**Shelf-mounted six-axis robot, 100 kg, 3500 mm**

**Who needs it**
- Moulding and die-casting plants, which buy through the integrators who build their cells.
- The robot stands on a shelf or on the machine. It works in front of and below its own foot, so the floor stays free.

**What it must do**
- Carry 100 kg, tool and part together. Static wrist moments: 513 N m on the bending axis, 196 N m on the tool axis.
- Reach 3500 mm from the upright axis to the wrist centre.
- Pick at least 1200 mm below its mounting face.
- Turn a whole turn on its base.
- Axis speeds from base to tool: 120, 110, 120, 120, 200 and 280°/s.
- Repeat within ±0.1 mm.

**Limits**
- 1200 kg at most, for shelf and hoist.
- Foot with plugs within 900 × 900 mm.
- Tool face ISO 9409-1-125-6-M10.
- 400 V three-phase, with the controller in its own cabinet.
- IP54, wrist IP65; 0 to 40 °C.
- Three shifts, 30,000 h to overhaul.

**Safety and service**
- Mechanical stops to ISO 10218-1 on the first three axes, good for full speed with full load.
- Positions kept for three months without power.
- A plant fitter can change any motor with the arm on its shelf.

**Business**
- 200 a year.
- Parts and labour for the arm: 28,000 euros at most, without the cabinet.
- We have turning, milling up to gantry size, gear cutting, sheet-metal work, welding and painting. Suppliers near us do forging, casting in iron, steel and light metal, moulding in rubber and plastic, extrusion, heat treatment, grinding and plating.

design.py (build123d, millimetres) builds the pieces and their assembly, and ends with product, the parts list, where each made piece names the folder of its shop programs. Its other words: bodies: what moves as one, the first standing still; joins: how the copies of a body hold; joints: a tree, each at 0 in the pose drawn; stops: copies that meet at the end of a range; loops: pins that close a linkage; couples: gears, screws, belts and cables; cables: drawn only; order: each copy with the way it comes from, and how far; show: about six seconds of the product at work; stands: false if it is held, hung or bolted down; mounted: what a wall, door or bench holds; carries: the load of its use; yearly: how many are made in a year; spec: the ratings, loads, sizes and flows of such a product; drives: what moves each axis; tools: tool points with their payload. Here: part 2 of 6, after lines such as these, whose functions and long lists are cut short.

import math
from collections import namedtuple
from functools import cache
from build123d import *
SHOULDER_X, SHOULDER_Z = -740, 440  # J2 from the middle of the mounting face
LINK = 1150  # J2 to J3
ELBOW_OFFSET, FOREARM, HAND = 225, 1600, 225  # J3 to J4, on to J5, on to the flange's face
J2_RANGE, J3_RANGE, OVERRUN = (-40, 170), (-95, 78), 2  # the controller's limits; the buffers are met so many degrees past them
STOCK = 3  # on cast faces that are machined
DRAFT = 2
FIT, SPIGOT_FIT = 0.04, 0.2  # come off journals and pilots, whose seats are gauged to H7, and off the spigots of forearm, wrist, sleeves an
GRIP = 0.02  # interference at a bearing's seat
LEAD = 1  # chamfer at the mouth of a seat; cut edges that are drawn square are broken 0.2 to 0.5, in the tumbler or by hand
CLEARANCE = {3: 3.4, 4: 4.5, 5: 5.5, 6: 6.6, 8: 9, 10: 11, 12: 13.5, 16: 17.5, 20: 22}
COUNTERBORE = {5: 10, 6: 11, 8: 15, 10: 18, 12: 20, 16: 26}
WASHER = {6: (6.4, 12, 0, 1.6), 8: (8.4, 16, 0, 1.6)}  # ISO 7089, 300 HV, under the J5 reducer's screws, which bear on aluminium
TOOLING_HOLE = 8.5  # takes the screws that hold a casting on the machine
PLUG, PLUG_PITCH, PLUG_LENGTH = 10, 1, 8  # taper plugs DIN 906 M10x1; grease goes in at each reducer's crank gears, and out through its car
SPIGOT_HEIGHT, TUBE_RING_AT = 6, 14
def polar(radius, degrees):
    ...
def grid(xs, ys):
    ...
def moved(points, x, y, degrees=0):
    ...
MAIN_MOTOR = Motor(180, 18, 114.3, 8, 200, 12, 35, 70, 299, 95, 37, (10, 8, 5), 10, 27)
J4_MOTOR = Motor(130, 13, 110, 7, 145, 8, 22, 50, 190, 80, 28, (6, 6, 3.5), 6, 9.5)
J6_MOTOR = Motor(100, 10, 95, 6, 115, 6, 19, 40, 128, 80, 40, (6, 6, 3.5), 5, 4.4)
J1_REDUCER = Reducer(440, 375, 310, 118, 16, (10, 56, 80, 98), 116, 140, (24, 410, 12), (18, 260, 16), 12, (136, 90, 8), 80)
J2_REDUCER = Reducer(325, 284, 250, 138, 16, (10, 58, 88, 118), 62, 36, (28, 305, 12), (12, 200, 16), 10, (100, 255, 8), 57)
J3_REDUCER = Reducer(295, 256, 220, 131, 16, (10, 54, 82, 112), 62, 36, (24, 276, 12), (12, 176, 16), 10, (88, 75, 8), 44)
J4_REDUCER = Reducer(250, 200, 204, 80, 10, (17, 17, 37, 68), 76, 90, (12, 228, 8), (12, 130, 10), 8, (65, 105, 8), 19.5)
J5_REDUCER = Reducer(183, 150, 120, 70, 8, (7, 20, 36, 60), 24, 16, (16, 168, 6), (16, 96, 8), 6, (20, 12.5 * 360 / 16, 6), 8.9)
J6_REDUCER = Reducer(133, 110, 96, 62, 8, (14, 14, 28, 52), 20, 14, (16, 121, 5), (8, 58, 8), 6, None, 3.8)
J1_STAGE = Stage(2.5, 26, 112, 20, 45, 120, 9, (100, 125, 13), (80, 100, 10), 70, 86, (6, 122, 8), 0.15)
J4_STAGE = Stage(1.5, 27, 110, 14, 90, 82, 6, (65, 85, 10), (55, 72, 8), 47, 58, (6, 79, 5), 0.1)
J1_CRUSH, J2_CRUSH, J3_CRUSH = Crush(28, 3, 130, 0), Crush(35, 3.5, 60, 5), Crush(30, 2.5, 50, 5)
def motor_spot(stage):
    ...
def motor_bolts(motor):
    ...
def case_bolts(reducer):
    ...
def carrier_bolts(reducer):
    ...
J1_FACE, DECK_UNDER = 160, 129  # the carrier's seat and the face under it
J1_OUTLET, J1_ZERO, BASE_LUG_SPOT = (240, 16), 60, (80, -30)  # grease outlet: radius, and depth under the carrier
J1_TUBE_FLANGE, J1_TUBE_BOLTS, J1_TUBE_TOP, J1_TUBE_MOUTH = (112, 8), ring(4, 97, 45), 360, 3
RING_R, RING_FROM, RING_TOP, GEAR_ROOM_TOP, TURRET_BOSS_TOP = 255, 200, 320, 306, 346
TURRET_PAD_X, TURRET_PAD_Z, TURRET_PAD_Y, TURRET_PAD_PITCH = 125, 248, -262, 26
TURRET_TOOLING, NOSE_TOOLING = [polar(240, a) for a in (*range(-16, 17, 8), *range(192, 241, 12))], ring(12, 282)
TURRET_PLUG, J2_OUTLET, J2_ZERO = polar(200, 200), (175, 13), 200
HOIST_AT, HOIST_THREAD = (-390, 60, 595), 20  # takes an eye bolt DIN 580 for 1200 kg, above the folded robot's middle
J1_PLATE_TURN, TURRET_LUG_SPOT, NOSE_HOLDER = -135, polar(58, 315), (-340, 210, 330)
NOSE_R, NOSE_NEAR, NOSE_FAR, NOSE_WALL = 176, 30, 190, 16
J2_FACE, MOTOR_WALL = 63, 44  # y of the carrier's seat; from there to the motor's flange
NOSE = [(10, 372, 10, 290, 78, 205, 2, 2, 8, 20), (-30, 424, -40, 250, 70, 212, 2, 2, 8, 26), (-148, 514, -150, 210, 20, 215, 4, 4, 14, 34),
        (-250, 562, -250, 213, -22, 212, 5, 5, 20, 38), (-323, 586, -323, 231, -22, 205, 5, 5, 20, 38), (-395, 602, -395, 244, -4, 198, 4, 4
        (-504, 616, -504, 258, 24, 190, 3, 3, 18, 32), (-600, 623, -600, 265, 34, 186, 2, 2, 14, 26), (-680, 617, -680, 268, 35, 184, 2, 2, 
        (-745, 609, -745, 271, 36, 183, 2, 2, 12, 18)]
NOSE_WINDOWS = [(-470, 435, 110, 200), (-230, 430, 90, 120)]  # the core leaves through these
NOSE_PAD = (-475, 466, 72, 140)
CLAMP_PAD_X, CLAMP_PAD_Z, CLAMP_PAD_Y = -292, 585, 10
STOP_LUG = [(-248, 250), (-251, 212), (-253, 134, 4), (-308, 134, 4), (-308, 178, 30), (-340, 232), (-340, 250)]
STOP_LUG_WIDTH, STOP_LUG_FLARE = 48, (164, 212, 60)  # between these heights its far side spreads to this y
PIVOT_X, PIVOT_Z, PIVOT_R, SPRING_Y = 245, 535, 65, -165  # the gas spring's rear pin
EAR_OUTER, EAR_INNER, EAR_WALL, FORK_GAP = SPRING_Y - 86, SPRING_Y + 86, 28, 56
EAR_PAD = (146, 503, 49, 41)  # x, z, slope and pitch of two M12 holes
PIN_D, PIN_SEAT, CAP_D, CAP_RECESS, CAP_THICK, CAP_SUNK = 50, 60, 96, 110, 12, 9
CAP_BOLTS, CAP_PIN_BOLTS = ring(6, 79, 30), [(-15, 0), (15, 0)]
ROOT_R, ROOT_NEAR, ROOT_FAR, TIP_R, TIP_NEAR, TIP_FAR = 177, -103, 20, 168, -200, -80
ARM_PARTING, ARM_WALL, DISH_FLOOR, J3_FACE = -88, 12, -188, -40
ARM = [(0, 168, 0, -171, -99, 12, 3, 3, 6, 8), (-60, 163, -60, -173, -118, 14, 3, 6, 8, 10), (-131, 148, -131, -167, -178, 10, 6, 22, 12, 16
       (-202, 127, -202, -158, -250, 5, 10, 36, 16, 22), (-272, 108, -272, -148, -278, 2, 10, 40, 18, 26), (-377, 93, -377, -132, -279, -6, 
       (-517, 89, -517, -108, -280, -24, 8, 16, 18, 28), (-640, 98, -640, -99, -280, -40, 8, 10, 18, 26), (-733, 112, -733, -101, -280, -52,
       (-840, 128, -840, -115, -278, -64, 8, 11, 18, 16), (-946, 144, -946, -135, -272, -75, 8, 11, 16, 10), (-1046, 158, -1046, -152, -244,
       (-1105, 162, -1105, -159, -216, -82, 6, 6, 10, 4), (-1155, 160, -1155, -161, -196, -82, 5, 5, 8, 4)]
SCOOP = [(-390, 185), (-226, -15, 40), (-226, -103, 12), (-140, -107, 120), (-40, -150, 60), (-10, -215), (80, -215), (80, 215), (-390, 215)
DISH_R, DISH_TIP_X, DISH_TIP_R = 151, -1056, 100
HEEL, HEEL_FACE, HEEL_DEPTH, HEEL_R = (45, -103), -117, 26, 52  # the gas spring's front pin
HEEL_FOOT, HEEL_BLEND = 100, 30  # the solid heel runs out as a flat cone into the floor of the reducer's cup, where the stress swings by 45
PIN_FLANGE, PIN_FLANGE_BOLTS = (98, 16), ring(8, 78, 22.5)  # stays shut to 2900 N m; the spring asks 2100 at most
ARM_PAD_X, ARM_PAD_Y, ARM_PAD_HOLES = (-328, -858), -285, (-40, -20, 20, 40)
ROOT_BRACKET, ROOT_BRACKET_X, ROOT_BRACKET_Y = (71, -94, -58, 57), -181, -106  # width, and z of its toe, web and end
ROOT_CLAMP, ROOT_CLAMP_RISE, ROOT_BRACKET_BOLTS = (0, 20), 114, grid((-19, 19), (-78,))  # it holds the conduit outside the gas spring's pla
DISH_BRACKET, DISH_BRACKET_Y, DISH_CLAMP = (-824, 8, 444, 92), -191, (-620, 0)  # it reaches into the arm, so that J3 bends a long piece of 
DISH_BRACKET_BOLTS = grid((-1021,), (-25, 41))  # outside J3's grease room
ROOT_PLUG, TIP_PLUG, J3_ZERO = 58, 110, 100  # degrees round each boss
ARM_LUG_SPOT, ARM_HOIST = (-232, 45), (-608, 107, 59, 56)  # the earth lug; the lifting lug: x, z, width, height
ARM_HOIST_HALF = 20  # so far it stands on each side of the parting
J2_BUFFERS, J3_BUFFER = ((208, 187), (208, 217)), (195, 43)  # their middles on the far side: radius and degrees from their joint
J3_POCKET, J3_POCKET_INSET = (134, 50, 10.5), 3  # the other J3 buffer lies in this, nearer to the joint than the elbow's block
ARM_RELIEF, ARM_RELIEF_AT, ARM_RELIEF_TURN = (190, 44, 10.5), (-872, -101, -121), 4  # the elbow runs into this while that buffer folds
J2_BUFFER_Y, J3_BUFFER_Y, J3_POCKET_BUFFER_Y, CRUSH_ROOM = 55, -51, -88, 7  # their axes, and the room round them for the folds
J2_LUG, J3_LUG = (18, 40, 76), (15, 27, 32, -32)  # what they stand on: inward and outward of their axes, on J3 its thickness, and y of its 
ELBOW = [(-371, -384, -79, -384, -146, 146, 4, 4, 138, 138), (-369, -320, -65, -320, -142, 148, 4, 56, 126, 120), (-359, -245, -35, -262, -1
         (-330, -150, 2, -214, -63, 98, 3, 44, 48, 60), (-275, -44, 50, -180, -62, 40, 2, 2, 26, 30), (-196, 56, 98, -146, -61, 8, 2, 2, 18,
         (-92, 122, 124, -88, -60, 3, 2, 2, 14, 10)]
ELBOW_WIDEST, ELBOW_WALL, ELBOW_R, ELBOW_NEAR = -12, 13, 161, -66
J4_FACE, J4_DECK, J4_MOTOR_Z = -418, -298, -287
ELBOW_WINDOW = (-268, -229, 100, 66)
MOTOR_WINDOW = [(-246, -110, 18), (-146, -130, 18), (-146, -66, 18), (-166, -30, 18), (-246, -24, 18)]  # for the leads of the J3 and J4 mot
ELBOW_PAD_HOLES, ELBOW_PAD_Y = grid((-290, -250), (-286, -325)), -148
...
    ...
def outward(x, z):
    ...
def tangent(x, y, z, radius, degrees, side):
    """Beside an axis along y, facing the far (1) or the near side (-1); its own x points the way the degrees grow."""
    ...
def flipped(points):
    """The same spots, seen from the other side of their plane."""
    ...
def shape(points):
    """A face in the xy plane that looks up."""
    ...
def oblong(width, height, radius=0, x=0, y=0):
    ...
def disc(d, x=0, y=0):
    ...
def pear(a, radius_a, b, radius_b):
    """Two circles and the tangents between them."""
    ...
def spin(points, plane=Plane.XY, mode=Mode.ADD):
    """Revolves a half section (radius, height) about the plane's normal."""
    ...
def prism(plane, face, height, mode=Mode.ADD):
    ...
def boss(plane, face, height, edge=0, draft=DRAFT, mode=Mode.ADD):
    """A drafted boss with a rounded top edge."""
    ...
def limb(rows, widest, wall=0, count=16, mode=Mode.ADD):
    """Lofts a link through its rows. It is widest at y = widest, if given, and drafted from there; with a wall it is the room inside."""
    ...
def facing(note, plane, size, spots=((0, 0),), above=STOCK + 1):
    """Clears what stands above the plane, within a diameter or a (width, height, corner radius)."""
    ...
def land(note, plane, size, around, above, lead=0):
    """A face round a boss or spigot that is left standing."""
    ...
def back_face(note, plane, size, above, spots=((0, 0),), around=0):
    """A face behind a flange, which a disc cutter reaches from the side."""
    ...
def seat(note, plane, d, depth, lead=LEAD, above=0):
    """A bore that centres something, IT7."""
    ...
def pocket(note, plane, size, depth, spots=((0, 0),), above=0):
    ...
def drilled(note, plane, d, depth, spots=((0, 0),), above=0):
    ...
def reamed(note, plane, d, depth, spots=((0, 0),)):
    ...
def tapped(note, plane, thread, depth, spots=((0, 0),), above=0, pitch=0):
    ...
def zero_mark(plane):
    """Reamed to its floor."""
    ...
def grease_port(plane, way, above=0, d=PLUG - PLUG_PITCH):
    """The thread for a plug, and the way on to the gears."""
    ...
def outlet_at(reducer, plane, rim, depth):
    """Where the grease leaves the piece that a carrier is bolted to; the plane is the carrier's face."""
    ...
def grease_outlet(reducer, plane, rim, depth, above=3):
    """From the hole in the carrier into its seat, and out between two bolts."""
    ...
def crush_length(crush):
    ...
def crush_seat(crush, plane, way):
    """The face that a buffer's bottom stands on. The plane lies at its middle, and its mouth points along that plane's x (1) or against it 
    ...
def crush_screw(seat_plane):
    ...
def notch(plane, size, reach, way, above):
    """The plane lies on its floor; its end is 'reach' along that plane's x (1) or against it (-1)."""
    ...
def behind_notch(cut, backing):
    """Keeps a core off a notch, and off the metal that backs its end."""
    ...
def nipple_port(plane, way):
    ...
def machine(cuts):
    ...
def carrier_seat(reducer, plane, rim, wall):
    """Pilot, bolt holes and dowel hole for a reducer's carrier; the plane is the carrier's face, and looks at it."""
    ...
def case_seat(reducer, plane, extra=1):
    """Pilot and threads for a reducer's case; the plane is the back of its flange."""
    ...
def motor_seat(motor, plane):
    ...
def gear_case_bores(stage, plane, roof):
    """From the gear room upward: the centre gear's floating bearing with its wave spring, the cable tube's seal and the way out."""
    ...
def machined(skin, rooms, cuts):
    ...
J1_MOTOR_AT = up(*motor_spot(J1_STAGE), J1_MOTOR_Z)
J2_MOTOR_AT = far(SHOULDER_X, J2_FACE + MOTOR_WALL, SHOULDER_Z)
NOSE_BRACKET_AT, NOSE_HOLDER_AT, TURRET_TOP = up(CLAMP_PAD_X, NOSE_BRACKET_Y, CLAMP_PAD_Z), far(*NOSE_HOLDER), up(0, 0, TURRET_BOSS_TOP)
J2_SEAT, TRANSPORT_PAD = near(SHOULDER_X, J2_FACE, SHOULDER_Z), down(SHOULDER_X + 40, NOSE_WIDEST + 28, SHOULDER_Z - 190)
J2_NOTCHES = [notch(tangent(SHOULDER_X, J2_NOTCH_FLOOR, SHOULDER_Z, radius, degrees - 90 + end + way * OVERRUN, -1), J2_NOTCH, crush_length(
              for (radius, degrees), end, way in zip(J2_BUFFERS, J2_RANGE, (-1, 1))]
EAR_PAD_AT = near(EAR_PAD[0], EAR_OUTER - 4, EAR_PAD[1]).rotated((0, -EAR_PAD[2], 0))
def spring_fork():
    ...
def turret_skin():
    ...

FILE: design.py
def turret_lugs():
    with BuildPart() as lugs:
        low, high, spread = STOP_LUG_FLARE
        prism(near(0, spread, 0), shape(STOP_LUG), spread + STOP_LUG_WIDTH / 2)
        prism(rear(-400, 0, 0), shape([(STOP_LUG_WIDTH / 2, 120), (spread + 6, 120), (spread + 6, high + 8), (STOP_LUG_WIDTH / 2, low, 20)]), 200, Mode.SUBTRACT)
        add(spring_fork())
        boss(J1_MOTOR_AT.offset(-38), oblong(MAIN_MOTOR.flange + 4, MAIN_MOTOR.flange + 4, 30), 38 + STOCK)
        for side in (1, -1):  # equipment pads
            boss(near(side * TURRET_PAD_X, -190, TURRET_PAD_Z), pear((-TURRET_PAD_PITCH, 0), 18, (TURRET_PAD_PITCH, 0), 18), -190 - TURRET_PAD_Y + STOCK)
        boss(up(CLAMP_PAD_X, CLAMP_PAD_Y + 8, CLAMP_PAD_Z - 45), oblong(76, 62, 8), 45 + STOCK)
        x, z, width, height = NOSE_PAD
        boss(near(x, 34, z), pear((0, (width - height) / 2), width / 2, (0, (height - width) / 2), width / 2), 28, 3)
        boss(TRANSPORT_PAD.offset(-30), oblong(110, 90, 10), 30, 3)
        boss(up(SHOULDER_X - 40, NOSE_NEAR + 22, SHOULDER_Z + 160), oblong(42, 24, 4), 19, 2)  # sighting lug
        boss(far(0, RING_R - 16, (RING_FROM + RING_TOP) / 2 - 4), oblong(150, 96, 10), 19)  # takes the rating plate
        boss(NOSE_HOLDER_AT.offset(-18), oblong(HOLDER_SIZE[0] + 4, HOLDER_SIZE[1] + 4, 6), 18)
    return lugs.part


@cache
def turret_gear_room():
    """Round the J1 reducer and its gears."""
    flange, body = J1_REDUCER.flange / 2 + 3 - STOCK, J1_REDUCER.body / 2 - STOCK
    ledge, bearing = J1_FACE + J1_REDUCER.case[2] - STOCK, J1_FACE + J1_STAGE.face + J1_STAGE.width + J1_STAGE.hub
    with BuildPart() as room:
        spin([(0, RING_FROM - 40), (flange, RING_FROM - 40), (flange, ledge), (body, ledge), (body, ledge + 40, 4), (226, ledge + 40, 10), (226, GEAR_ROOM_TOP, 10),
              (59, GEAR_ROOM_TOP), (59, bearing + 10), (41, bearing + 12), (41, TURRET_BOSS_TOP + 40), (0, TURRET_BOSS_TOP + 40)])
        spin([(0, -89), (31, -89, 4), (31, -60), (MAIN_MOTOR.pilot / 2 - STOCK - 2, -60), (MAIN_MOTOR.pilot / 2 - STOCK, 40), (0, 40)], J1_MOTOR_AT)
    return room.part


@cache
def turret_nose_room():
    """Inside the nose."""
    with BuildPart() as room:
        limb([(-62, 452, -62, 250, *NOSE[1][4:]), *NOSE[2:-1]], None, NOSE_WALL, 12)
        spin([(0, 150), (RING_R - 4, 150), (RING_R - 4, RING_TOP + 2, 10), (0, RING_TOP + 2)], mode=Mode.SUBTRACT)
        prism(far(SHOULDER_X, -50, SHOULDER_Z), disc(2 * NOSE_R - 14), 300, Mode.SUBTRACT)
        for cut in J2_NOTCHES:
            behind_notch(cut, 24)
        prism(up(-295, 20, RING_FROM), oblong(130, 130, 20), 56, Mode.SUBTRACT)  # backs the J1 stop's lug
        prism(up(*HOIST_AT).offset(-52), disc(2 * HOIST_THREAD + 4), 80, Mode.SUBTRACT)
        for x, z, width, height in NOSE_WINDOWS:
            prism(far(x, 150, z), oblong(width, height, width / 2 - 5), 110)
    return room.part


def drive_room(reducer, plane, near_side, far_side, recess, bay):
    """A reducer's nose on one side of a wall and its motor on the other, with the way for the input gear between."""
    hole, pilot, face = 36, MAIN_MOTOR.pilot / 2 - STOCK, MOTOR_WALL + STOCK
    with BuildPart() as room:
        spin([(0, -near_side), (recess + 1, -near_side), (recess, -5 - STOCK, 3), (reducer.carrier / 2 - STOCK, -5 - STOCK), (reducer.carrier / 2 - STOCK, -STOCK), (hole, -STOCK),
              (hole, MOTOR_WALL - 14, 4), (pilot, MOTOR_WALL - 14, 3), (pilot, face), (bay, face, 4), (bay + 3, far_side), (0, far_side)], plane)
    return room.part


def turret_rooms():
    return [turret_gear_room(), turret_nose_room(), drive_room(J2_REDUCER, far(SHOULDER_X, J2_FACE, SHOULDER_Z), 60, 160, J2_REDUCER.body / 2 + 6, 148)]


def coaxial_drive(reducer, x, y, z):
    """A carrier bolted to the near side of a wall, with sunk heads under the motor on the far side."""
    motor = far(x, y + MOTOR_WALL, z)
    return [*carrier_seat(reducer, near(x, y, z), 5, MOTOR_WALL), facing("motor face", motor, 250), *motor_seat(MAIN_MOTOR, motor),
            pocket("room for the bolt heads", motor, COUNTERBORE[16], 18, carrier_bolts(reducer))]


J1_LEDGE = down(0, 0, J1_FACE + J1_REDUCER.case[2])
TURRET_CUTS = [
    facing("room for the case flange", J1_LEDGE, J1_REDUCER.flange + 6, above=42), *case_seat(J1_REDUCER, J1_LEDGE),
    *gear_case_bores(J1_STAGE, down(0, 0, J1_FACE + J1_STAGE.face + J1_STAGE.width + J1_STAGE.hub), 14),
    facing("J1 motor face", J1_MOTOR_AT, (MAIN_MOTOR.flange + 8, MAIN_MOTOR.flange + 8, 24)), *motor_seat(MAIN_MOTOR, J1_MOTOR_AT),
    facing("bracket pad", up(CLAMP_PAD_X, CLAMP_PAD_Y + 8, CLAMP_PAD_Z), (80, 66, 10)), tapped("bracket screws", NOSE_BRACKET_AT, 8, 16, NOSE_BRACKET_BOLTS),
    drilled("tooling holes", up(0, 0, RING_TOP), TOOLING_HOLE, RING_TOP - RING_FROM + 3, TURRET_TOOLING),
    tapped("grease plug", up(0, 0, RING_TOP), PLUG, RING_TOP - GEAR_ROOM_TOP + 3, [TURRET_PLUG], pitch=PLUG_PITCH), *grease_outlet(J2_REDUCER, J2_SEAT, *J2_OUTLET),
    zero_mark(sideways(RING_R, J1_ZERO, RING_FROM + 12)), zero_mark(radial(SHOULDER_X, NOSE_NEAR + 14, NOSE_R - 2, J2_ZERO, SHOULDER_Z)), *J2_NOTCHES,
    facing("eye bolt's seat", up(*HOIST_AT), 2 * HOIST_THREAD + 2, above=12), tapped("eye bolt", up(*HOIST_AT), HOIST_THREAD, 32),
    tapped("transport prop", TRANSPORT_PAD, 12, 20, grid((-30, 30), (22,))),
    tapped("trunk plate screws", TURRET_TOP, 8, 12, moved(TRUNK_PLATE_BOLTS, 0, 0, J1_PLATE_TURN)), tapped("earth screw", TURRET_TOP, 5, 10, [TURRET_LUG_SPOT]),
    tapped("lead holder screws", NOSE_HOLDER_AT, 5, 12, HOLDER_BOLTS),
    *coaxial_drive(J2_REDUCER, SHOULDER_X, J2_FACE, SHOULDER_Z), drilled("tooling holes", J2_MOTOR_AT.offset(STOCK), TOOLING_HOLE, MOTOR_WALL + 14, NOSE_TOOLING),
    pocket("cap recess", near(PIVOT_X, EAR_OUTER - STOCK, PIVOT_Z), CAP_RECESS, CAP_SUNK),
    seat("spring pin, both ears", near(PIVOT_X, EAR_OUTER - STOCK + CAP_SUNK, PIVOT_Z), PIN_SEAT, EAR_INNER - EAR_OUTER),
    tapped("cap screws", near(PIVOT_X, EAR_OUTER - STOCK + CAP_SUNK, PIVOT_Z), 6, 14, CAP_BOLTS),
    facing("ear pad", EAR_PAD_AT, (78, 38, 12), above=12), tapped("ear pad", EAR_PAD_AT, 12, 18, grid((-EAR_PAD[3] / 2, EAR_PAD[3] / 2), (0,))),
    facing("equipment pads", near(0, TURRET_PAD_Y, TURRET_PAD_Z), (94, 40, 12), grid((-TURRET_PAD_X, TURRET_PAD_X), (0,))),
    tapped("equipment pads", near(0, TURRET_PAD_Y, TURRET_PAD_Z), 12, 20, [(s * TURRET_PAD_X + k * TURRET_PAD_PITCH, 0) for s, k in grid((1, -1), (-1, 0, 1))])]


def make_turret():
    return machined(turret_skin(), turret_rooms(), TURRET_CUTS)


# ---------------------------------------------------------------- link arm
J2_BUFFER_SEATS = [crush_seat(J2_CRUSH, tangent(0, J2_BUFFER_Y, 0, *spot, 1), way) for spot, way in zip(J2_BUFFERS, (-1, 1))]
J3_POCKET_FLOOR, J3_STRUCK_AT = BUFFER_SEAT + BUFFER_SUNK - BUFFER_SIZE[2] - NOTCH_PLAY, BUFFER_AT[1] + J3_RANGE[1] + OVERRUN
J3_POCKET_AT, J3_POCKET_BUFFER_AT = (tangent(-LINK, y, 0, BUFFER_AT[0] - J3_POCKET_INSET, J3_STRUCK_AT, 1) for y in (J3_POCKET_FLOOR, J3_POCKET_BUFFER_Y))
J3_BUFFER_SEATS = [crush_seat(J3_CRUSH, tangent(-LINK, J3_BUFFER_Y, 0, *J3_BUFFER, 1), 1),
                   crush_seat(J3_CRUSH, J3_POCKET_BUFFER_AT.shift_origin(J3_POCKET_BUFFER_AT.from_local_coords(((BUFFER_SIZE[0] + crush_length(J3_CRUSH)) / 2, 0, 0))), -1)]
ARM_NOTCH = notch(J3_POCKET_AT, J3_POCKET, BUFFER_SIZE[0] / 2 + crush_length(J3_CRUSH), 1, 38)
ELBOW_RELIEF = facing("relief for the elbow", far(*ARM_RELIEF_AT).rotated((0, -ARM_RELIEF_TURN, 0)), ARM_RELIEF, above=46)
J2_PLINTH_Y, J3_PLINTH_Y = (y - crush.d / 2 - CRUSH_ROOM - 2 for y, crush in ((J2_BUFFER_Y, J2_CRUSH), (J3_BUFFER_Y, J3_CRUSH)))
ROOT_BRACKET_AT = near(ROOT_BRACKET_X, ROOT_BRACKET_Y, 0)
ARM_LUG_AT = near(ARM_LUG_SPOT[0], ROOT_NEAR + 2, ARM_LUG_SPOT[1])


def across_lug(seat_plane, joint_x, ahead, inward, outward):
    """Two corners (x, z) of a buffer's lug or plinth, so far ahead of its seat."""
    middle, radius = seat_plane.origin + seat_plane.z_dir * ahead, seat_plane.y_dir
    radius = radius if radius.dot(middle - Vector(joint_x, 0, 0)) > 0 else -radius
    return [(p.X, p.Z) for p in (middle - radius * inward, middle + radius * outward)]


def j2_lug_face(ahead, inward, outward, corner):
    first, second = (across_lug(plane, 0, ahead, inward, outward) for plane in J2_BUFFER_SEATS)
    return shape(flipped([(*p, corner) for p in (*first, *second[::-1])]))


def j3_lug_face(ahead, behind, inward, outward, corner):
    first, second = (across_lug(J3_BUFFER_SEATS[0], -LINK, along, inward, outward) for along in (ahead, -J3_LUG[2] - behind))
    return shape(flipped([(*p, corner) for p in (*first, *second[::-1])]))


def lug_facing(seat_plane, floor, top, inward, outward):
    """With the mill's flank."""
    return facing("buffer seat", Plane((seat_plane.origin.X, floor, seat_plane.origin.Z), seat_plane.z_dir, (0, 1, 0)), (20, 2 * max(inward, outward) + 20, 8.5), [(10, 0)], top + 1 - floor)


@cache
def link_arm_skin():
    with BuildPart() as bosses:
        spin([(0, ROOT_NEAR), (ROOT_R - 0.5, ROOT_NEAR, 6), (ROOT_R, ARM_PARTING), (ROOT_R - 3, ROOT_FAR, 3), (0, ROOT_FAR)], far(0, 0, 0))
        spin([(0, TIP_NEAR), (TIP_R - 3, TIP_NEAR, 6), (TIP_R, ARM_PARTING), (TIP_R - 0.3, TIP_FAR, 3), (0, TIP_FAR)], far(-LINK, 0, 0))
    with BuildPart() as lugs:
        rise = ROOT_NEAR - HEEL_FACE + STOCK
        spin([(0, -8), (HEEL_FOOT + 10, -8), (HEEL_FOOT + 10, -0.5), (HEEL_FOOT - 8, 1, 2 * HEEL_BLEND), (HEEL_R + 3, rise, 4), (0, rise)], near(HEEL[0], ROOT_NEAR, HEEL[1]))
        boss(near(0, ARM_PARTING, 0), disc(2 * ROOT_R - 3), 40, mode=Mode.INTERSECT)
        for x in ARM_PAD_X:  # equipment pads
            boss(near(x, ARM_PAD_Y + 16, 0), pear((0, -42), 21, (0, 42), 21), 16 + STOCK, draft=10)
        boss(near(ROOT_BRACKET_X, ROOT_NEAR + 6, ROOT_BRACKET_BOLTS[0][1]), oblong(ROOT_BRACKET[0] - 14, 22, 8), ROOT_NEAR + 6 - ROOT_BRACKET_Y + STOCK)
        x, z, width, height = DISH_BRACKET
        boss(near(DISH_BRACKET_BOLTS[0][0], DISH_FLOOR + 4, z), oblong(28, height, 8), DISH_FLOOR + 4 - DISH_BRACKET_Y + STOCK)
        boss(near(-86, ROOT_NEAR + 4, ROOT_CLAMP[1]), oblong(108, 62, 6), 7, 2)  # a raised strip behind the conduit
        boss(near(-10, ROOT_NEAR + 4, 81), oblong(18, 44, 4), 14, 2)  # and a rib above it
        # the buffers' lugs on their plinths
        boss(far(0, -4, 0), j2_lug_face(34, 50, J2_LUG[1] + 12, 16), J2_PLINTH_Y + 4, 6)
        boss(far(0, J2_PLINTH_Y - 2, 0), j2_lug_face(STOCK + 1, J2_LUG[0] + 1, J2_LUG[1], 4), J2_LUG[2] - J2_PLINTH_Y + 2, 2)
        boss(far(0, ARM_PARTING, 0), j3_lug_face(14, 20, 32, J3_LUG[1] + 4, 10), J3_PLINTH_Y - ARM_PARTING, 3)
        boss(far(0, J3_PLINTH_Y - 2, 0), j3_lug_face(STOCK + 1, 1, J3_LUG[0] + 1, J3_LUG[1], 4), J3_LUG[3] - J3_PLINTH_Y + 2, 2)
        for side, height in ((1, 10), (-1, 34)):  # the ear beside the dish
            boss(tangent(-LINK, ARM_PARTING, 0, *J3_BUFFER, side), oblong(64, 47, 12), height, 8 * (side < 0))
        for (x, z, width, height), corner, half in (((-43, 171, 42, 40), 4, 6), (ARM_HOIST, 6, ARM_HOIST_HALF)):  # sighting lug, lifting lug
            boss(near(x, ARM_PARTING, z), oblong(width, height, corner), half, 2)
            boss(far(x, ARM_PARTING, z), oblong(width, height, corner), ARM_HOIST_HALF, 2)
    with BuildPart() as arm:
        limb(ARM, ARM_PARTING, count=20)
        boss(near(0, ROOT_NEAR + 2, 0), shape(SCOOP), 200, draft=-DRAFT, mode=Mode.SUBTRACT)  # room for the gas spring
        add(bosses.part)
        boss(near(0, DISH_FLOOR, 0), pear((-LINK, 0), DISH_R, (DISH_TIP_X, 4), DISH_TIP_R), 110, draft=-3, mode=Mode.SUBTRACT)
        add(lugs.part)
    return arm.part


def reducer_cup(reducer, x, face):
    """The blind room for a reducer's case."""
    ledge, flange, body = face - reducer.case[2] + STOCK, reducer.flange / 2 + 2 - STOCK, reducer.body / 2 - STOCK
    with BuildPart() as room:
        spin([(0, face - reducer.length - 4), (body - 1, face - reducer.length - 4, 5), (body, ledge), (flange, ledge), (flange, ledge + 80), (0, ledge + 80)], far(x, 0, 0))
    return room.part


@cache
def link_arm_room():
    """The conduit's way through the arm, open at the scoop and at the dish."""
    with BuildPart() as room:
        limb([(-110, 154, -110, -169, *ARM[2][4:]), *ARM[3:-2]], None, ARM_WALL, 18)
        prism(near(0, ROOT_NEAR + 2 + ARM_WALL, 0), shape([(-415, 185), (-244, -22, 40), (-244, -220), (80, -220), (80, 220), (-415, 220)]), 220, Mode.SUBTRACT)
        prism(far(0, -150, 0), disc(2 * ROOT_R - 14), 250, Mode.SUBTRACT)
        prism(far(-LINK, DISH_FLOOR - 8, 0), disc(2 * TIP_R - 10), 200, Mode.SUBTRACT)
        prism(rear(-360, -187, 0), oblong(152, 136, 16), 200)
        behind_notch(ARM_NOTCH, 30)
        behind_notch(ELBOW_RELIEF, ARM_WALL)
        prism(far(0, -24, 0), j2_lug_face(34, 50, J2_LUG[1] + 12, 16), 60, Mode.SUBTRACT)
        prism(far(0, ARM_PARTING - 22, 0), j3_lug_face(14, 20, 32, J3_LUG[1] + 4, 10), 60, Mode.SUBTRACT)
    return room.part


def link_arm_rooms():
    return [link_arm_room(), reducer_cup(J2_REDUCER, 0, J2_FACE), reducer_cup(J3_REDUCER, -LINK, J3_FACE)]


J2_LEDGE, J3_LEDGE = far(0, J2_FACE - J2_REDUCER.case[2], 0), far(-LINK, J3_FACE - J3_REDUCER.case[2], 0)
ARM_PLUGS = [radial(0, J2_FACE - J2_REDUCER.length + 6, ROOT_R - 1, ROOT_PLUG), radial(-LINK, J3_FACE - J3_REDUCER.length + 6, TIP_R - 3, TIP_PLUG)]

LINK_ARM_CUTS = [
    facing("room for the J2 case flange", J2_LEDGE, J2_REDUCER.flange + 4, above=55), *case_seat(J2_REDUCER, J2_LEDGE),
    facing("room for the J3 case flange", J3_LEDGE, J3_REDUCER.flange + 4, above=44), *case_seat(J3_REDUCER, J3_LEDGE),
    facing("heel", near(HEEL[0], HEEL_FACE, HEEL[1]), 2 * HEEL_R + 24), seat("spring pin", near(HEEL[0], HEEL_FACE, HEEL[1]), PIN_D, HEEL_DEPTH),
    tapped("pin screws", near(HEEL[0], HEEL_FACE, HEEL[1]), 8, 16, PIN_FLANGE_BOLTS), ARM_NOTCH, ELBOW_RELIEF,
    *[lug_facing(plane, J2_PLINTH_Y + 1, J2_LUG[2], *J2_LUG[:2]) for plane in J2_BUFFER_SEATS], lug_facing(J3_BUFFER_SEATS[0], J3_PLINTH_Y + 1, J3_LUG[3], *J3_LUG[:2]),
    *[crush_screw(plane) for plane in (*J2_BUFFER_SEATS, *J3_BUFFER_SEATS)],
    zero_mark(radial(0, ROOT_FAR - 12, ROOT_R - 2.5, J2_ZERO + 90)), zero_mark(radial(-LINK, TIP_FAR - 12, TIP_R, J3_ZERO)),
    tapped("earth screw", ARM_LUG_AT, 5, ARM_WALL + 2), tapped("eye bolt", up(ARM_HOIST[0], ARM_PARTING, ARM_HOIST[1] + ARM_HOIST[3] / 2), 16, 28, above=1),
    facing("equipment pads", near(0, ARM_PAD_Y, 0), (46, 130, 12), grid(ARM_PAD_X, (0,))),
    drilled("tooling holes", near(0, ARM_PAD_Y, 0), TOOLING_HOLE, 292, grid(ARM_PAD_X, ARM_PAD_HOLES[::3])),
    tapped("equipment pads", near(0, ARM_PAD_Y, 0), 10, 26, grid(ARM_PAD_X, ARM_PAD_HOLES)),
    facing("root bracket pad", ROOT_BRACKET_AT, (ROOT_BRACKET[0] - 11, 24, 9), [(0, ROOT_BRACKET_BOLTS[0][1])]), tapped("root bracket screws", ROOT_BRACKET_AT, 8, 14, ROOT_BRACKET_BOLTS),
    facing("dish bracket pad", near(DISH_BRACKET_BOLTS[0][0], DISH_BRACKET_Y, DISH_BRACKET[1]), (32, DISH_BRACKET[3] + 2, 8)),
    tapped("dish bracket screws", near(0, DISH_BRACKET_Y, 0), 6, 10, DISH_BRACKET_BOLTS),
    *[cut for plane in ARM_PLUGS for cut in grease_port(plane, 44, 4)]]


def make_link_arm():
    return machined(link_arm_skin(), link_arm_rooms(), LINK_ARM_CUTS)


# ---------------------------------------------------------------- elbow housing
J4_MOTOR_AT = up(motor_spot(J4_STAGE)[0] - ELBOW_OFFSET, motor_spot(J4_STAGE)[1], J4_MOTOR_Z)
J4_LEDGE = down(-ELBOW_OFFSET, 0, J4_FACE + J4_REDUCER.case[2])
J4_BEARING_Z = J4_FACE + J4_STAGE.face + J4_STAGE.width + J4_STAGE.hub
BUFFER_PLANE, J3_SEAT = tangent(0, BUFFER_SEAT, 0, *BUFFER_AT, -1), near(0, J3_FACE, 0)
ELBOW_NOTCH_FLOOR = J3_LUG[3] + NOTCH_PLAY
ELBOW_NOTCH = notch(tangent(0, ELBOW_NOTCH_FLOOR, 0, J3_BUFFER[0], J3_BUFFER[1] - J3_RANGE[0] + OVERRUN, -1), J3_NOTCH, crush_length(J3_CRUSH) / 2, 1, ELBOW_NOTCH_FLOOR - ELBOW_NEAR + 1)
ELBOW_CLAMP_PLANE = near(ELBOW_CLAMP[0], ELBOW_CLAMP_SEAT, ELBOW_CLAMP[1]).rotated((0, -ELBOW_CLAMP_TURN, 0))
ELBOW_HOLDER_AT = Plane(ELBOW_HOLDER, (0, 0, 1), (0, 1, 0))


@cache
def elbow_skin():
    with BuildPart() as lugs:
        boss(down(*J4_MOTOR_AT.offset(STOCK).origin), oblong(J4_MOTOR.flange + 4, J4_MOTOR.flange + 4, 22), 32, 6)
        spin([(0, -72), (44, -72, 14), (54, -20), (0, -20)], J4_MOTOR_AT)  # round the pinion
        boss(near(0, -10, 0), shape(ELBOW_STOP_LUG), -10 - ELBOW_NEAR, 3)  # ends J3's way back, and takes an eye bolt
        boss(near(-372, 12, -357), oblong(24, 46, 4), 24, 2)  # J4 zero mark
        boss(near(0, -70, 0), shape([(-218, -298, 10), (-128, -296, 16), (-98, -345, 16), (-116, -370, 10), (-218, -370, 10)]), 72, 8, 5)
        for x, z in ELBOW_PAD_HOLES:
            boss(near(x, -108, z), disc(22), -108 - ELBOW_PAD_Y + STOCK)
        boss(BUFFER_PLANE.offset(-14), oblong(BUFFER_SIZE[0] + 12, BUFFER_SIZE[1] + 12, 6), 14 + STOCK)
        boss(ELBOW_CLAMP_PLANE.offset(-22), oblong(40, 30, 6, 0, ELBOW_CLAMP_BOLTS[0][1]), 22 + STOCK)
    with BuildPart() as elbow:
        limb(ELBOW, ELBOW_WIDEST, count=12)
        back = J3_FACE + MOTOR_WALL + 10
        spin([(0, ELBOW_NEAR), (ELBOW_R - 2, ELBOW_NEAR, 6), (ELBOW_R, ELBOW_WIDEST), (ELBOW_R - 0.6, back, 6), (0, back)], far(0, 0, 0))
        boss(J4_MOTOR_AT, oblong(J4_MOTOR.flange + 34, J4_MOTOR.flange + 44, 22, 0, 6), 420, draft=-1, mode=Mode.SUBTRACT)  # the J4 motor stands here
        add(lugs.part)
    return elbow.part


@cache
def elbow_room():
    """The cables' way from the window to the motors and the J4 tube."""
    x, z, width, height = ELBOW_WINDOW
    with BuildPart() as room:
        limb(ELBOW[1:-1], ELBOW_WIDEST, ELBOW_WALL, 11)
        prism(down(-ELBOW_OFFSET, 0, J4_DECK), oblong(500, 500), 100, Mode.SUBTRACT)
        prism(down(*J4_MOTOR_AT.offset(STOCK + 0.5).origin), oblong(J4_MOTOR.flange + 2, J4_MOTOR.flange + 2, 22), 40, Mode.SUBTRACT)
        prism(down(-ELBOW_OFFSET, 0, J4_DECK + 8), disc(96), 40, Mode.SUBTRACT)
        prism(far(0, -100, 0), disc(2 * ELBOW_R - 20), 300, Mode.SUBTRACT)
        prism(near(x, -40, z), oblong(width, height, 18), 140)
        prism(near(0, 50, 0), shape(MOTOR_WINDOW), 70)
        boss(ELBOW_HOLDER_AT.offset(-27), oblong(HOLDER_SIZE[0] + 4, HOLDER_SIZE[1] + 4, 6), 27, mode=Mode.SUBTRACT)
        prism(BUFFER_PLANE.offset(-BUFFER_SUNK - 35), oblong(BUFFER_SIZE[0] + 8, 30, 14), 60, Mode.SUBTRACT)  # round the block's threads
        behind_notch(ELBOW_NOTCH, 24)
    return room.part


@cache
def elbow_gear_room():
    """Round the J4 reducer and its gears."""
    ledge, body = J4_LEDGE.origin.Z, J4_REDUCER.body / 2 - STOCK
    with BuildPart() as room:
        spin([(0, ledge - 40), (body, ledge - 40), (body, ledge + 34, 3), (112, ledge + 34, 8), (112, J4_BEARING_Z - STOCK, 8), (39.5, J4_BEARING_Z - STOCK), (39.5, J4_BEARING_Z + 7),
              (28, J4_BEARING_Z + 9), (28, J4_DECK + 20), (0, J4_DECK + 20)], up(-ELBOW_OFFSET, 0, 0))
        spin([(0, -65), (32, -65, 8), (36, -13, 3), (J4_MOTOR.pilot / 2 - STOCK, -13, 3), (J4_MOTOR.pilot / 2 - STOCK, 30), (0, 30)], J4_MOTOR_AT)
    return room.part


def elbow_rooms():
    return [elbow_room(), elbow_gear_room(), drive_room(J3_REDUCER, far(0, J3_FACE, 0), 50, 130, J3_REDUCER.body / 2 + 5, 130)]


ELBOW_PLUG_AT, ELBOW_HOIST_AT = near(ELBOW_PLUG[0], -142, ELBOW_PLUG[1]), radial(-217, -38, 0, 141, 126)
ELBOW_CUTS = [
    *coaxial_drive(J3_REDUCER, 0, J3_FACE, 0), drilled("tooling holes", near(0, ELBOW_NEAR, 0), TOOLING_HOLE, 84, ELBOW_TOOLING),
    drilled("tooling holes", up(-ELBOW_OFFSET, 0, J4_MOTOR_Z), TOOLING_HOLE, 100, DECK_TOOLING),
    facing("J4 face", J4_LEDGE, 310), *case_seat(J4_REDUCER, J4_LEDGE),
    *gear_case_bores(J4_STAGE, down(-ELBOW_OFFSET, 0, J4_BEARING_Z), 8),
    facing("J4 motor face", J4_MOTOR_AT, (J4_MOTOR.flange + 6, J4_MOTOR.flange + 6, 20)), motor_seat(J4_MOTOR, J4_MOTOR_AT)[0],
    tapped("motor bolts", J4_MOTOR_AT, J4_MOTOR.screw, 19, motor_bolts(J4_MOTOR)),
    tapped("cable plate screws", up(-ELBOW_OFFSET, 0, J4_DECK), 6, 14, CABLE_PLATE_BOLTS), tapped("lead holder screws", ELBOW_HOLDER_AT, 5, 12, HOLDER_BOLTS),
    tapped("earth screw", up(-ELBOW_OFFSET, 0, J4_DECK), 5, 10, [ELBOW_LUG_SPOT]),
    facing("equipment bosses", near(0, ELBOW_PAD_Y, 0), 24, ELBOW_PAD_HOLES), tapped("equipment bosses", near(0, ELBOW_PAD_Y, 0), 6, 12, ELBOW_PAD_HOLES),
    facing("buffer pad", BUFFER_PLANE, (BUFFER_SIZE[0] + 18, BUFFER_SIZE[1] + 18, 10.5), above=16),
    pocket("buffer pocket", BUFFER_PLANE, (BUFFER_SIZE[0] + SPIGOT_FIT, BUFFER_SIZE[1] + SPIGOT_FIT, BUFFER_CORNER), BUFFER_SUNK),
    tapped("buffer screws", BUFFER_PLANE.offset(-BUFFER_SUNK), 12, 20, BUFFER_BOLTS), ELBOW_NOTCH, tapped("eye bolt", ELBOW_HOIST_AT, 12, 22, above=2),
    zero_mark(radial(0, ELBOW_NEAR + 12, ELBOW_R - 1.5, J3_ZERO)), zero_mark(outward(-383.5, -368)),
    facing("bracket pad", ELBOW_CLAMP_PLANE, (42, 32, 8), [(0, ELBOW_CLAMP_BOLTS[0][1])]), tapped("bracket screws", ELBOW_CLAMP_PLANE, 6, 12, ELBOW_CLAMP_BOLTS),
    pocket("plug recess", ELBOW_PLUG_AT, 24, 6, above=2), *grease_port(ELBOW_PLUG_AT.offset(-6), 56), *grease_outlet(J3_REDUCER, J3_SEAT, *J3_OUTLET)]


def make_elbow_housing():
    return machined(elbow_skin(), elbow_rooms(), ELBOW_CUTS)


# ---------------------------------------------------------------- forearm tube
@cache
def forearm_skin():
    with BuildPart() as tube:
        spin(TUBE)
        for z in TUBE_BOSSES:  # for a tool's hoses
            spin([(0, 0), (14, 0), (10, 14, 3), (0, 14)], outward(-80, z))
        spin([(0, 0), (11, 0), (9, 16, 2), (0, 16)], outward(-128, ADAPTER_UNDER - 10))  # J4 zero mark
        spin([(0, 0), (14, 0), (12, 36, 3), (0, 36)], outward(-105, COLLAR_Z + 15))  # for an air outlet, left undrilled
    return tube.part


@cache
def forearm_room():
    top, low = ADAPTER_SPIGOT / 2 - STOCK, COLLAR_SPIGOT / 2 - STOCK
    with BuildPart() as room:
        spin([(0, ADAPTER_UNDER + 70), (top, ADAPTER_UNDER + 70), (top, 1100), (85 - TUBE_WALL, 790), (low, 440), (low, COLLAR_Z - 70), (0, COLLAR_Z - 70)])
    return room.part


FOREARM_CUTS = [
    facing("root face", up(0, 0, ADAPTER_UNDER), 292, above=2 * STOCK), seat("adapter spigot", up(0, 0, ADAPTER_UNDER), ADAPTER_SPIGOT, 8),
    drilled("root bolts", up(0, 0, ADAPTER_UNDER), CLEARANCE[10], 26, TUBE_BOLTS), reamed("root dowel", up(0, 0, ADAPTER_UNDER), 8, 10, TUBE_DOWEL),
    drilled("tooling holes", up(0, 0, ADAPTER_UNDER), TOOLING_HOLE, 26, TUBE_TOOLING), back_face("face for the root bolts' heads", down(0, 0, TUBE_BOLT_SEAT), 300, 8, around=210),
    facing("collar face", down(0, 0, COLLAR_Z), 290, above=2 * STOCK), seat("wrist spigot", down(0, 0, COLLAR_Z), COLLAR_SPIGOT, 8),
    tapped("collar bolts", down(0, 0, COLLAR_Z), 8, 20, flipped(COLLAR_BOLTS)), reamed("collar dowel", down(0, 0, COLLAR_Z), 8, 10, flipped(COLLAR_DOWEL)),
    drilled("collar bolts from above", down(0, 0, COLLAR_Z), CLEARANCE[8], 20, flipped(COLLAR_TOP_BOLTS)),
    back_face("room for their heads", up(0, 0, COLLAR_TOP_SEAT), SCALLOP, 32, [polar(COLLAR_CIRCLE / 2 - 8 + SCALLOP / 2, a) for a in COLLAR_TOP]),
    zero_mark(outward(-144, ADAPTER_UNDER - 10)), *[tapped("hose boss", outward(-94, z), 6, 12) for z in TUBE_BOSSES]]


def make_forearm_tube():
    return machined(forearm_skin(), [forearm_room()], FOREARM_CUTS)


# ---------------------------------------------------------------- wrist body
J5_LEDGE = near(0, J5_FACE + J5_REDUCER.case[2], 0)
LID_AT = near(0, BOX_NEAR, LID_Z)
TEST_PORT_AT = outward(-WRIST_NECK_R - 5, TEST_PORT_Z)
J5_PLUG, J5_BOSS_TOP = radial(0, J5_FACE + J5_REDUCER.length - 4, WRIST_R - 1, -135), J5_BEARING_Y + J5_BEARING[2]


def wrist_outline(inset=0.0):
    """The far side of the wrist: round at J5, square at the motor."""
    r, half, top = WRIST_R - inset, BOX_HALF + 2 - inset, BOX_TOP - inset
    spread = (r - half) / top * r
    return [(-r - spread, -r, r - 2), (r + spread, -r, r - 2), (half, top, 30 - inset), (-half, top, 30 - inset)]


@cache
def wrist_skin():
    with BuildPart() as wrist:
        box = oblong(2 * BOX_HALF, BOX_TOP - BOX_FROM, 28, 0, (BOX_TOP + BOX_FROM) / 2)
        boss(near(0, 0, 0), box, -BOX_NEAR - 1, 10, 1)
        prism(near(0, WRIST_FAR - WRIST_FAR_WALL, 0), box, WRIST_FAR - WRIST_FAR_WALL)
        for side in (1, -1):  # the hand swings in here
            prism(Plane((0, 0, 0), (0, 1, 0), (side * math.sin(math.radians(49)), 0, math.cos(math.radians(49)))), disc(2 * HAND_R + 6), 300, Mode.SUBTRACT)
        boss(near(0, WRIST_FAR + STOCK, 0), shape(wrist_outline()), WRIST_FAR + 2 * STOCK - J5_LEDGE.origin.Y, 3, 1)
        spin([(0, BOX_TOP - 30), (NECK_FOOT_R, BOX_TOP - 30), (WRIST_NECK_R, NECK_TAPER_TOP, 30), (WRIST_NECK_R, COLLAR_UNDER - 2, 6), (COLLAR_R, COLLAR_UNDER - 2, 1.5),
              (COLLAR_R, COLLAR_Z + STOCK), (COLLAR_SPIGOT / 2 + STOCK, COLLAR_Z + STOCK), (COLLAR_SPIGOT / 2 + STOCK, COLLAR_Z + SPIGOT_HEIGHT + STOCK), (0, COLLAR_Z + SPIGOT_HEIGHT + STOCK)])
        fillet(wrist.edges(Select.NEW), NECK_BLEND)
        y, top = NECK_FLAT
        prism(rear(-BOX_HALF, 0, 0), shape([(y, BOX_TOP), (y, top, 12), (y - 12, top + 12), (y - 12, BOX_TOP)]), 2 * BOX_HALF, Mode.SUBTRACT)
        boss(TEST_PORT_AT.offset(-9), disc(2 * PLUG), 9, 2)
        (x, thick, y, foot), arm = WRIST_RIB, J5_LEDGE.origin.Y - 2
        for side in (1, -1):
            prism(rear(side * x - thick / 2, 0, 0), shape([(y, BOX_FROM + 16), (arm, foot), (arm, BOX_FROM + 16)]), thick)
            fillet(wrist.edges(Select.NEW).sort_by(Axis.Y)[0], RIB_BLEND)
        half, under = x - thick / 2 + 1, BOX_FROM + 1
        prism(rear(-half, 0, 0), shape([(arm - ARM_BLEND, under + 4), (arm - ARM_BLEND, under), (arm, under, ARM_BLEND), (arm, under - ARM_BLEND), (arm + 4, under - ARM_BLEND), (arm + 4, under + 4)]), 2 * half)
        boss(far(0, WRIST_FAR, 0), disc(J5_BOSS_D), J5_BOSS_TOP + STOCK - WRIST_FAR)
        boss(LID_AT.offset(-6), oblong(LID_SIZE[0], LID_SIZE[1], 14), 6 + STOCK)
    return wrist.part


@cache
def wrist_room():
    """For the J5 motor and the cables."""
    with BuildPart() as room:
        prism(near(0, WRIST_FAR - WRIST_FAR_WALL, 0), shape([(36, 152, 10), (68, 182, 10), (68, BOX_TOP - 12, 18), (-68, BOX_TOP - 12, 18), (-68, 182, 10), (-36, 152, 10)]),
              WRIST_FAR - WRIST_FAR_WALL - BOX_NEAR - 12)
        prism(near(0, WRIST_FAR + 30, BELT_CENTRES), oblong(108, 110, 10), 60)
        prism(up(0, 0, BOX_TOP - 40), disc(WRIST_BORE), 160)
        for x, z in LID_BOLTS:
            prism(LID_AT.offset(-LID_BOSS[1]), pear((x, z), LID_BOSS[0] / 2, (1.5 * x, z), LID_BOSS[0] / 2), LID_BOSS[1], Mode.SUBTRACT)
        prism(LID_AT.offset(-LID_BOSS[1] - 2), oblong(*LID_WINDOW), 50)
    return room.part


@cache
def wrist_cup():
    """For the J5 reducer; the arm between it and the motor is solid."""
    rear_end, body = J5_FACE + J5_REDUCER.length + 2, J5_REDUCER.body / 2 - STOCK
    with BuildPart() as cup:
        spin([(0, 80), (body, 80), (body - 1, rear_end, 4), (14, rear_end), (14, J5_BEARING_Y + STOCK), (J5_BEARING[1] / 2 - STOCK, J5_BEARING_Y + STOCK), (J5_BEARING[1] / 2 - STOCK, 200), (0, 200)], far(0, 0, 0))
    return cup.part


def wrist_rooms():
    return [wrist_room(), wrist_cup()]


WRIST_CUTS = [
    facing("spigot's end", up(0, 0, COLLAR_Z + SPIGOT_HEIGHT), COLLAR_SPIGOT + 10),
    drilled("collar bolts", up(0, 0, COLLAR_Z), CLEARANCE[8], 22, COLLAR_BOLTS, above=STOCK), tapped("collar bolts from above", up(0, 0, COLLAR_Z), 8, 22, COLLAR_TOP_BOLTS, above=STOCK),
    reamed("collar dowel", up(0, 0, COLLAR_Z), 8, 10, COLLAR_DOWEL),
    land("collar face", up(0, 0, COLLAR_Z), 2 * COLLAR_R + 4, COLLAR_SPIGOT - SPIGOT_FIT, SPIGOT_HEIGHT, LEAD), back_face("face for the bolt heads", down(0, 0, COLLAR_UNDER), 2 * COLLAR_R + 4, 4, around=184),
    land("far face", far(0, WRIST_FAR, 0), (2 * WRIST_R + 20, 2 * BOX_TOP + 10, 0), J5_BOSS_D + 2, STOCK + 1),
    facing("J5 face", J5_LEDGE, 2 * WRIST_R + 6), case_seat(J5_REDUCER, J5_LEDGE)[0],
    facing("face round the seal", near(0, J5_BEARING_Y - 2 - J5_SEAL[2], 0), J5_SEAL[1] + 14), seat("input seal", near(0, J5_BEARING_Y - 2 - J5_SEAL[2], 0), J5_SEAL[1], J5_SEAL[2] + 3, 0.5),
    drilled("case bolts", far(0, WRIST_FAR, 0), CLEARANCE[6], 52, case_bolts(J5_REDUCER)),
    pocket("room for their heads", far(0, WRIST_FAR, 0), WASHER[6][1] + 1, J5_CASE_HEADS, case_bolts(J5_REDUCER)),
    facing("bearing boss", far(0, J5_BOSS_TOP, 0), J5_BOSS_D + 4), seat("input bearing", far(0, J5_BOSS_TOP, 0), J5_BEARING[1] - GRIP, J5_BEARING[2], 0.5),
    tapped("retainer screws", far(0, J5_BOSS_TOP, 0), 4, 10, RETAINER_BOLTS),
    tapped("motor plate screws", far(0, WRIST_FAR, BELT_CENTRES), 6, 18, MOTOR_PLATE_BOLTS), tapped("cover screws", far(0, WRIST_FAR, 0), 5, 12, flipped(BELT_COVER_BOLTS)),
    tapped("earth screw", far(0, WRIST_FAR, WRIST_LUG_Z), 5, WRIST_FAR_WALL + 2),
    facing("lid face", LID_AT, (LID_SIZE[0] + 4, LID_SIZE[1] + 4, 12)), tapped("lid screws", LID_AT, 5, 14, LID_BOLTS),
    tapped("leak test port", TEST_PORT_AT, PLUG, 26, above=1, pitch=PLUG_PITCH), *grease_port(J5_PLUG, 28, 6), zero_mark(rear(WRIST_R - 0.5, J5_LEDGE.origin.Y + 10, 0))]


def make_wrist_body():
    return machined(wrist_skin(), wrist_rooms(), WRIST_CUTS)


# ---------------------------------------------------------------- tilting housing
J6_LEDGE = down(0, 0, J6_FACE + J6_REDUCER.case[2])
HAND_CLIP_AT = near(0, HAND_CLIP_Y, HAND_CLIP_Z).rotated((0, 90, 0))
J5_SEAT, J6_PLUG = far(0, J5_FACE, 0), sideways(HAND_R - 1, 135, -128)


@cache
def hand_skin():
    with BuildPart() as hand:
        limb(HAND_ROWS, None, count=10)
        extrude(hand.faces().sort_by(Axis.Z)[-1], HAND_BLEND)
        fillet(hand.faces().sort_by(Axis.Z)[-1].edges(), HAND_SHOULDER)
        back, top = HAND_BACK - STOCK, HAND_ROWS[-1][1]
        prism(rear(-HAND_R, 0, 0), shape([(back, HAND_R), (back, top, HAND_BLEND), (-HAND_R, top), (-HAND_R, HAND_R)]), 2 * HAND_R, Mode.SUBTRACT)
        spin([(0, HAND_BACK - STOCK), (HAND_DISC_R, HAND_BACK - STOCK, 3), (HAND_DISC_R, J5_FACE + 4 + STOCK), (0, J5_FACE + 4 + STOCK)], far(0, 0, 0))
        boss(HAND_CLIP_AT.offset(-16), oblong(CLIP_SIZE[0] + 2, CLIP_SIZE[1] + 2, 5), 16 + STOCK)
        boss(outlet_at(J5_REDUCER, J5_SEAT, *J5_OUTLET).offset(-22), disc(20), 22, 2)
        r, low, high = HAND_FLUTE
        for degrees in (-135, -45):
            spin([(0, low), (r, low, r - 1), (r, high, r - 1), (0, high)], up(*polar(HAND_R + 2, degrees), 0), Mode.SUBTRACT)
        (z, r, depth), (inward, high), end = HAND_GROOVE, HAND_TAPER, J6_LEDGE.origin.Z
        spin([(HAND_R + 4, z - r - 4), (HAND_R - depth - 1.5, z, r), (HAND_R + 4, z + r + 4)], mode=Mode.SUBTRACT)
        spin([(HAND_R - 1.5 * inward, end - high / 2), (HAND_R + inward, end - high / 2), (HAND_R + inward, end + 2 * high)], mode=Mode.SUBTRACT)
    return hand.part


@cache
def hand_room():
    """The J6 motor's bay, open toward the viewer, and the way down to its reducer."""
    with BuildPart() as room:
        prism(up(0, HAND_BACK - 90, J6_MOTOR_Z + STOCK), oblong(114, 180, 12), 180)
        prism(down(0, 0, J6_MOTOR_Z + 10), disc(J6_MOTOR.pilot - 2 * STOCK), 140)
    return room.part


HAND_CUTS = [
    facing("J6 face", J6_LEDGE, 2 * HAND_R + 10), *case_seat(J6_REDUCER, J6_LEDGE, 4),
    seat("motor pilot", J6_LEDGE.offset(J6_REDUCER.case[2] - J6_REDUCER.case[3] - 1), J6_MOTOR.pilot, 71, 0), seat("lead-in for the motor's O-ring", up(0, 0, J6_MOTOR_Z), J6_MOTOR.pilot, 2 * LEAD),
    facing("motor face", up(0, HAND_BACK - 91.5, J6_MOTOR_Z), (110, 180, 25)), motor_seat(J6_MOTOR, up(0, 0, J6_MOTOR_Z))[1], tapped("earth screw", up(0, 0, J6_MOTOR_Z), 5, 10, [HAND_LUG_SPOT]),
    *carrier_seat(J5_REDUCER, J5_SEAT, 4, J5_FACE - HAND_BACK), *grease_outlet(J5_REDUCER, J5_SEAT, *J5_OUTLET, 1),
    pocket("room for the bolt heads", near(0, HAND_BACK, 0), WASHER[8][1] + 1, J5_HEADS, carrier_bolts(J5_REDUCER), above=11),
    facing("clip pad", HAND_CLIP_AT, (CLIP_SIZE[0] + 6, CLIP_SIZE[1] + 6, 6)), tapped("clip screws", HAND_CLIP_AT, 5, 12, CLIP_BOLTS),
    *grease_port(J6_PLUG, 32, 8), zero_mark(rear(HAND_DISC_R, J5_FACE - 6, 0)), zero_mark(sideways(HAND_R - 1, J6_ZERO, J6_LEDGE.origin.Z + 15))]


def make_tilting_housing():
    return machined(hand_skin(), [hand_room()], HAND_CUTS)


# ---------------------------------------------------------------- belt cover and spring eye
@cache
def belt_cover_skin():
    with BuildPart() as cover:
        boss(far(0, WRIST_FAR - STOCK, 0), shape(flipped(wrist_outline(0.5))), BELT_COVER_RIM + STOCK, 2)
        boss(far(0, WRIST_FAR + 4, 0), shape(flipped(wrist_outline(BELT_COVER_FLANGE))), BELT_COVER_HEIGHT - 4, 12)
    return cover.part


@cache
def belt_cover_room():
    with BuildPart() as room:
        boss(far(0, WRIST_FAR - STOCK - 1, 0), shape(flipped(wrist_outline(BELT_COVER_FLANGE + 4))), BELT_COVER_HEIGHT, 8)
    return room.part


BELT_COVER_CUTS = [facing("joint face", near(0, WRIST_FAR, (BOX_TOP - WRIST_R) / 2), (2 * WRIST_R + 10, BOX_TOP + WRIST_R + 10, 20)),
                   drilled("cover screws", near(0, WRIST_FAR, 0), CLEARANCE[5], BELT_COVER_RIM + 2, BELT_COVER_BOLTS),
                   pocket("spot faces", far(0, WRIST_FAR + BELT_COVER_RIM, 0), COUNTERBORE[5], BELT_COVER_SPOT, flipped(BELT_COVER_BOLTS), 1)]


def make_belt_cover():
    return machined(belt_cover_skin(), [belt_cover_room()], BELT_COVER_CUTS)


@cache
def spring_eye_skin():
    d, start, end = EYE_DISC
    with BuildPart() as eye:
        spin([(0, 48), (24, 48), (25, 80, 30), (d / 2 - 12, start - 2, 8), (d / 2, start, 3), (d / 2, end + 1), (EYE_SPIGOT / 2 + 2, end + 2), (EYE_SPIGOT / 2 + 2, EYE_END + 2), (0, EYE_END + 2)])
        hole = EYE_SHOULDER / 2 - STOCK
        spin([(hole + 1, -EYE_BACK), (EYE_D / 2 - 1, -EYE_BACK, 5), (EYE_D / 2, 0), (EYE_D / 2 - 1, EYE_FRONT, 5), (hole + 1, EYE_FRONT), (hole, 0)], rear(0, 0, 0))
    return eye.part


def sleeve_screw(radius, z):
    """Where the screw through a band and its sleeve enters, on the side toward the arm."""
    return Plane((-radius, 0, z + BAND_WIDTH / 2), (0, 1, 0), (-1, 0, 0))


CAP_R, CAP_PLATE = (EYE_BEARING[1] - SPIGOT_FIT) / 2, 2.5
CAP_SCREW_AT = down(CAP_GROOVE[0], 0, CAP_GROOVE[2] - CAP_SCREW[1] - CAP_R)

EYE_NIPPLE_AT = Plane((0, *polar(EYE_D / 2, NIPPLE_TURN - 90)), (1, 0, 0), (0, *polar(1, NIPPLE_TURN - 90)))
SPRING_EYE_CUTS = [*nipple_port(EYE_NIPPLE_AT, (EYE_D - EYE_BEARING[1]) / 2 + 1),
                   tapped("sleeve screw", sleeve_screw(EYE_SPIGOT / 2, EYE_DISC[2] + 1), 5, 11, above=1), tapped("cap screw", CAP_SCREW_AT, CAP_SCREW[0], CAP_SCREW[1] + 1, above=4),
                   pocket("recess round the cap", rear(EYE_FRONT, 0, 0), EYE_BEARING[1] + 12, 2),
                   seat("bearing", rear(EYE_FRONT - 2, 0, 0), EYE_BEARING[1] - GRIP, EYE_FRONT - 2 + EYE_BEARING[2] / 2),
                   seat("seal", rear(-EYE_BEARING[2] / 2, 0, 0), EYE_SHOULDER, EYE_BACK - EYE_BEARING[2] / 2 + 1, 0.5),
                   facing("rod face", up(0, 0, EYE_END), EYE_SPIGOT + 6, above=STOCK + 3), land("spigot for the sleeve", up(0, 0, EYE_DISC[2]), EYE_DISC[0] + 4, EYE_SPIGOT - SPIGOT_FIT, EYE_END - EYE_DISC[2], LEAD),
                   tapped("rod thread", up(0, 0, EYE_END), ROD_THREAD[0], ROD_THREAD[1] + 4)]


def make_spring_eye():
    return machined(spring_eye_skin(), [], SPRING_EYE_CUTS)


# ================================================================ turned pieces: half sections are (radius, z)
def chamfered(points, size=0.5):
    """Breaks the corners that are marked with a third item."""
    out = []
    for k, p in enumerate(points):
        if len(p) < 3:
            out.append(p)
            continue
        for other in (points[k - 1], points[(k + 1) % len(points)]):
            step = (size if p[2] is True else p[2]) / math.dist(p[:2], other[:2])
            out.append((round(p[0] + (other[0] - p[0]) * step, 3), round(p[1] + (other[1] - p[1]) * step, 3)))
    return out


def turned(section, cuts=()):
    with BuildPart() as piece:
        spin(section)
        if cuts:
            machine(cuts)
    return piece.part


def oring_groove(cord):
    """Width and depth for a squeeze of a fifth."""
    return round(1.35 * cord, 1), round(0.8 * cord, 1)


def tube_section(stage, flange, length, ring_at, cord, mouth):
    r, bore, (width, depth) = (stage.seal[0] - FIT) / 2, stage.tube_bore / 2, oring_groove(cord)
    return chamfered([(bore, -flange[1], mouth), (flange[0] / 2, -flange[1], True), (flange[0] / 2, 0), (r, 0), (r, ring_at - width / 2), (r - depth, ring_at - width / 2),
                      (r - depth, ring_at + width / 2), (r, ring_at + width / 2), (r, length, 1.5), (bore, length, 1)])


J1_TUBE = tube_section(J1_STAGE, J1_TUBE_FLANGE, J1_TUBE_TOP - DECK_UNDER, TUBE_RING_AT, 3, J1_TUBE_MOUTH)
J1_TUBE_CUTS = [drilled("flange screws", down(0, 0, -J1_TUBE_FLANGE[1]), CLEARANCE[6], J1_TUBE_FLANGE[1] + 1, J1_TUBE_BOLTS)]
J4_TUBE = tube_section(J4_STAGE, J4_TUBE_FLANGE, FOREARM + J4_TUBE_TOP - ADAPTER_UNDER + SPIGOT_HEIGHT, TUBE_RING_AT, 2, LEAD)
J4_TUBE_CUTS = [drilled("flange screws", down(0, 0, -J4_TUBE_FLANGE[1]), CLEARANCE[5], J4_TUBE_FLANGE[1] + 1, J4_TUBE_BOLTS)]


def make_j1_cable_tube():
    return turned(J1_TUBE, J1_TUBE_CUTS)


def make_j4_cable_tube():
    return turned(J4_TUBE, J4_TUBE_CUTS)


ADAPTER_SEAT = FOREARM + J4_FACE - ADAPTER_UNDER
